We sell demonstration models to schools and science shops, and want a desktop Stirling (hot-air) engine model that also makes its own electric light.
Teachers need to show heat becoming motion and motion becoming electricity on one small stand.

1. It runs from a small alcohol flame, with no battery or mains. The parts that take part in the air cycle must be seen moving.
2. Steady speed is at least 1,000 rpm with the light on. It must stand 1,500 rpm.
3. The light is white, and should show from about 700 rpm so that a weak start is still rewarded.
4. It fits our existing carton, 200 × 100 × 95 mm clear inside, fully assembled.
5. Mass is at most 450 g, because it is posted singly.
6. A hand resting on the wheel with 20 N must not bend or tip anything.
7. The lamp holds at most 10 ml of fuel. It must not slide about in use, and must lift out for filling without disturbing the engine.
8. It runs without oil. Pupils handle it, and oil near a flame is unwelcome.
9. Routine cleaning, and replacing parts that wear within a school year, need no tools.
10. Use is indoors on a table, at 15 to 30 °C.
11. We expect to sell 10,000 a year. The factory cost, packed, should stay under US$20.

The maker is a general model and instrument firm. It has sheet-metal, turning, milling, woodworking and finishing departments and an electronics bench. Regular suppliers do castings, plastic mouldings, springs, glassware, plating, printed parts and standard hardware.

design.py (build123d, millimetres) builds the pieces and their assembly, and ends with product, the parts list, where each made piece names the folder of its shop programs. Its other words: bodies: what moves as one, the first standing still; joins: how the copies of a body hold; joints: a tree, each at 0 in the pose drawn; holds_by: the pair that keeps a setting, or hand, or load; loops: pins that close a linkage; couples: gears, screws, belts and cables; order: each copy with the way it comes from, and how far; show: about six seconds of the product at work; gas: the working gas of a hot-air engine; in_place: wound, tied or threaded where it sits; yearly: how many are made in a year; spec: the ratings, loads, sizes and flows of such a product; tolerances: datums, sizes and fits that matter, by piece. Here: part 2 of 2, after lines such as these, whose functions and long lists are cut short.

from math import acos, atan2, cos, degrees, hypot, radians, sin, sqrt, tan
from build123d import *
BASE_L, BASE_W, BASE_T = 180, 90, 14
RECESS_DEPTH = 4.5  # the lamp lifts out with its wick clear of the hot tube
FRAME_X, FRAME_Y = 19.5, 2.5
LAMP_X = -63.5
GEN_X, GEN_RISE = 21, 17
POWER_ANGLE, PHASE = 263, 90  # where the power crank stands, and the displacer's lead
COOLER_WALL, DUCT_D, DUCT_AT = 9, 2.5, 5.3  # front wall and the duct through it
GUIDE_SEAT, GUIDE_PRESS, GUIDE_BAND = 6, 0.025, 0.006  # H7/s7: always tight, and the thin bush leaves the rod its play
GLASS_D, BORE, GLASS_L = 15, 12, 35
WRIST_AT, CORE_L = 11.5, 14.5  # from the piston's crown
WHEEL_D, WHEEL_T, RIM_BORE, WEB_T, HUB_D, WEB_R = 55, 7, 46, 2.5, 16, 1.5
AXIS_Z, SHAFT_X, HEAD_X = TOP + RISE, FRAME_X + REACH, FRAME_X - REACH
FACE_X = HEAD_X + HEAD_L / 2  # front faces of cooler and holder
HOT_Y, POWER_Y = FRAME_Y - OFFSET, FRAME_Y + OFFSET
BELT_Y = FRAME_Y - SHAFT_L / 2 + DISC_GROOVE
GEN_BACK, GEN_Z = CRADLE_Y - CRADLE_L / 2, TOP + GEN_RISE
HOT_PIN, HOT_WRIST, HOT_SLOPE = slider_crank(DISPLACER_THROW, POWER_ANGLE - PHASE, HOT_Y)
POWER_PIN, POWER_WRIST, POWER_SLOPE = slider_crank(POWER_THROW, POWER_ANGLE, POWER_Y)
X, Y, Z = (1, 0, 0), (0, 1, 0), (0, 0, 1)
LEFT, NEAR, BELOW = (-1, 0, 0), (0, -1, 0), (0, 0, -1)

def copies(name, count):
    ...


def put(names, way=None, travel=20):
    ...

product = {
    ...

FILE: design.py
    "joins": [
        *[[foot, "Base-1", "glue"] for foot in copies("Foot", 4)],
        *[[ring, "Frame-1", "press"] for ring in copies("Bearing outer ring", 2)],
        ["Crank pin-1", "Flywheel-1", "press"], ["Crank pin-2", "Crank disc-1", "press"],
        # The collars are stretched on by hand
        *[[f"Collar-{2 * n + side}", pin, "press"] for n, pin in enumerate([*copies("Crank pin", 2), "Wrist pin-2"]) for side in (1, 2)],
        ["Rod guide-1", "Cooler-1", "press"],
        # All three glass tubes are pushed on by hand, and held by the friction of their squeezed O-rings
        *[["Hot tube-1", seal, "press"] for seal in copies("Hot tube seal", 2)],
        *[["Power cylinder-1", seal, "press"] for seal in copies("Cylinder seal", 2)],
        *[[piece, seal, "press"] for piece in ("Piston-1", "Piston core-1") for seal in copies("Piston seal", 2)],
        ["Displacer rod-1", "Displacer plug-1", "press"], ["Displacer plug-1", "Displacer-1", "press"],  # both knurled
        ["Generator case-1", "Cradle-1", "glue"],  # the cradle's lips take the belt's pull; cement stops turning and sliding
        ["LED board-1", "Generator cap-1", "solder"],  # the peg puts the square pad on the pin that is plus when the engine runs
        ["LED cover-1", "Generator case-1", "glue"],
        ["Lamp jar-1", "Base-1", "rests"], ["Wick holder-1", "Lamp jar-1", "rests"],
        ["Wick-1", "Wick holder-1", "press"],  # the oversize wick is pulled through by hand
    ],
    "joints": [
        {"name": "fly", "type": "hinge", "on": "frame", "moves": "crank", "at": (SHAFT_X, FRAME_Y, AXIS_Z), "axis": Y, "holds_by": "load"},
        {"name": "power big end", "type": "hinge", "on": "crank", "moves": "power rod", "at": POWER_PIN, "axis": Y},
        {"name": "displacer big end", "type": "hinge", "on": "crank", "moves": "displacer link", "at": HOT_PIN, "axis": Y},
        {"name": "power stroke", "type": "slide", "on": "frame", "moves": "piston", "at": POWER_WRIST, "axis": X},
        {"name": "displacer stroke", "type": "slide", "on": "frame", "moves": "displacer", "at": HOT_WRIST, "axis": X},
        {"name": "generator", "type": "hinge", "on": "frame", "moves": "rotor", "at": (GEN_X, BELT_Y, GEN_Z), "axis": Y},
    ],
    "loops": [
        {"between": ["power rod", "piston"], "at": POWER_WRIST, "axis": Y},
        {"between": ["displacer link", "displacer"], "at": HOT_WRIST, "axis": Y},
    ],
    "couples": [{"follows": "generator", "drive": "fly", "between": ["Pulley-1", "Crank disc-1"], "belt": "Belt-1"}],
    "gas": {"crank": "fly", "turns": 1, "seed": (HEAD_X, FRAME_Y, AXIS_Z),
            "box": [(-80, HOT_Y - 10, AXIS_Z - 10), (FACE_X + GLASS_L - 5, POWER_Y + 8, AXIS_Z + 10)],
            "hot_from": (LAMP_X + 12, HOT_Y, AXIS_Z), "hot_way": LEFT},
    "order": [
        put("Base-1"), put(copies("Foot", 4), BELOW),
        # Each bearing is pressed in by its flange, against a blade in the fork's gap
        {"group": "stand", "steps": [put("Frame-1"), put(["Bearing outer ring-1", "Bearing inner ring-1"], NEAR),
                                     put(["Bearing outer ring-2", "Bearing inner ring-2"], Y)]},
        put("@stand", Z), put("Frame screw-1", Z, 50), put("Washer-1", BELOW), put("Nut-1", BELOW), put("Shaft-1", Y, 30),
        {"group": "flywheel", "steps": [put("Flywheel-1"), put("Crank pin-1", Y), put("Collar-1", Y)]},
        put("@flywheel", Y), put("Set screw-1", tuple(Vector(-1, 0).rotate(Axis.Y, -POWER_ANGLE)), 30),
        {"group": "disc", "steps": [put("Crank disc-1"), put("Crank pin-2", NEAR), put("Collar-4", NEAR)]},
        put("@disc", NEAR), put("Set screw-2", tuple(Vector(-1, 0).rotate(Axis.Y, PHASE - POWER_ANGLE))),
        put("Cradle-1", Z), put(copies("Cradle screw", 2), BELOW),
        {"group": "generator", "steps": [put(["Generator case-1", "Generator cap-1", "Generator rotor-1"]),
                                         put("Pulley-1", Y), put("Pulley screw-1", Z), put("LED board-1", NEAR), put("LED cover-1", NEAR)]},
        put("@generator", NEAR, 35),
        {"put": ["Belt-1"], "in_place": "wound"},  # the endless belt drops between pulley and frame, and is stretched over the disc
        {"group": "piston", "steps": [put("Piston core-1"), put(copies("Piston seal", 2), X), put("Connecting rod-1", X), put("Wrist pin-1", Y),
                                      {"put": ["Piston-1"], "path": [(CORE_L + 1, 0, 0), BELOW, tuple(Vector(POWER_PIN) - POWER_WRIST)]}]},
        {"group": "power side", "steps": [put("Cylinder holder-1"), put("Cylinder seal-1", X), put("Cylinder seal-2", X),
                                          put("Power cylinder-1", X), put("@piston", X, 30)]},
        # The screws carry the holder on the frame's head, and then draw the bare cooler on
        put("Port seal-1", NEAR), put("Port seal-2", Y), put("@power side", Y, 30), put(copies("Cylinder screw", 2), Y, 45),
        {"group": "cooler", "steps": [put("Cooler-1"), put("Rod guide-1", X), put("Hot tube seal-1", LEFT), put("Hot tube seal-2", LEFT)]},
        put("@cooler", NEAR, 30), put("Collar-2", Y), put("Connecting rod-2", NEAR), put("Collar-3", NEAR),
        {"group": "displacer", "steps": [put("Displacer plug-1"), put("Displacer rod-1", X), put("Displacer-1", LEFT)]},
        put("@displacer", LEFT, 60), put("Wrist pin-2", NEAR), put("Collar-5", NEAR), put("Collar-6", Y, 4), put("Hot tube-1", LEFT, 60),
        {"group": "lamp", "steps": [put("Lamp jar-1"), put("Wick holder-1", Z), {"put": ["Wick-1"], "in_place": "threaded"}]},
        {"put": ["@lamp"], "path": [(0, 0, RECESS_DEPTH + 0.2), (0, -50, 0)]},
    ],
    "show": [{"move": {"fly": 360}, "seconds": 2}, {"light": True, "seconds": 0.2}, {"move": {"fly": 2160}, "seconds": 4, "steady": True}],
    "tolerances": {"Rod guide": {"features": [{"at": ((GUIDE_SEAT + GUIDE_PRESS) / 2, 0, -COOLER_WALL / 2),
                                               "size": [-GUIDE_BAND, GUIDE_BAND], "ra": 0.8}]}},
    "spec": {"size": [BASE_L, BASE_W, AXIS_Z + WHEEL_D / 2], "volts": 4, "hot": {"Hot tube-1": 300},
             "loads": [{"in": "Hot tube-1", "bar": 0.3}, {"on": "Flywheel-1", "newtons": 20, "way": BELOW}]},
}
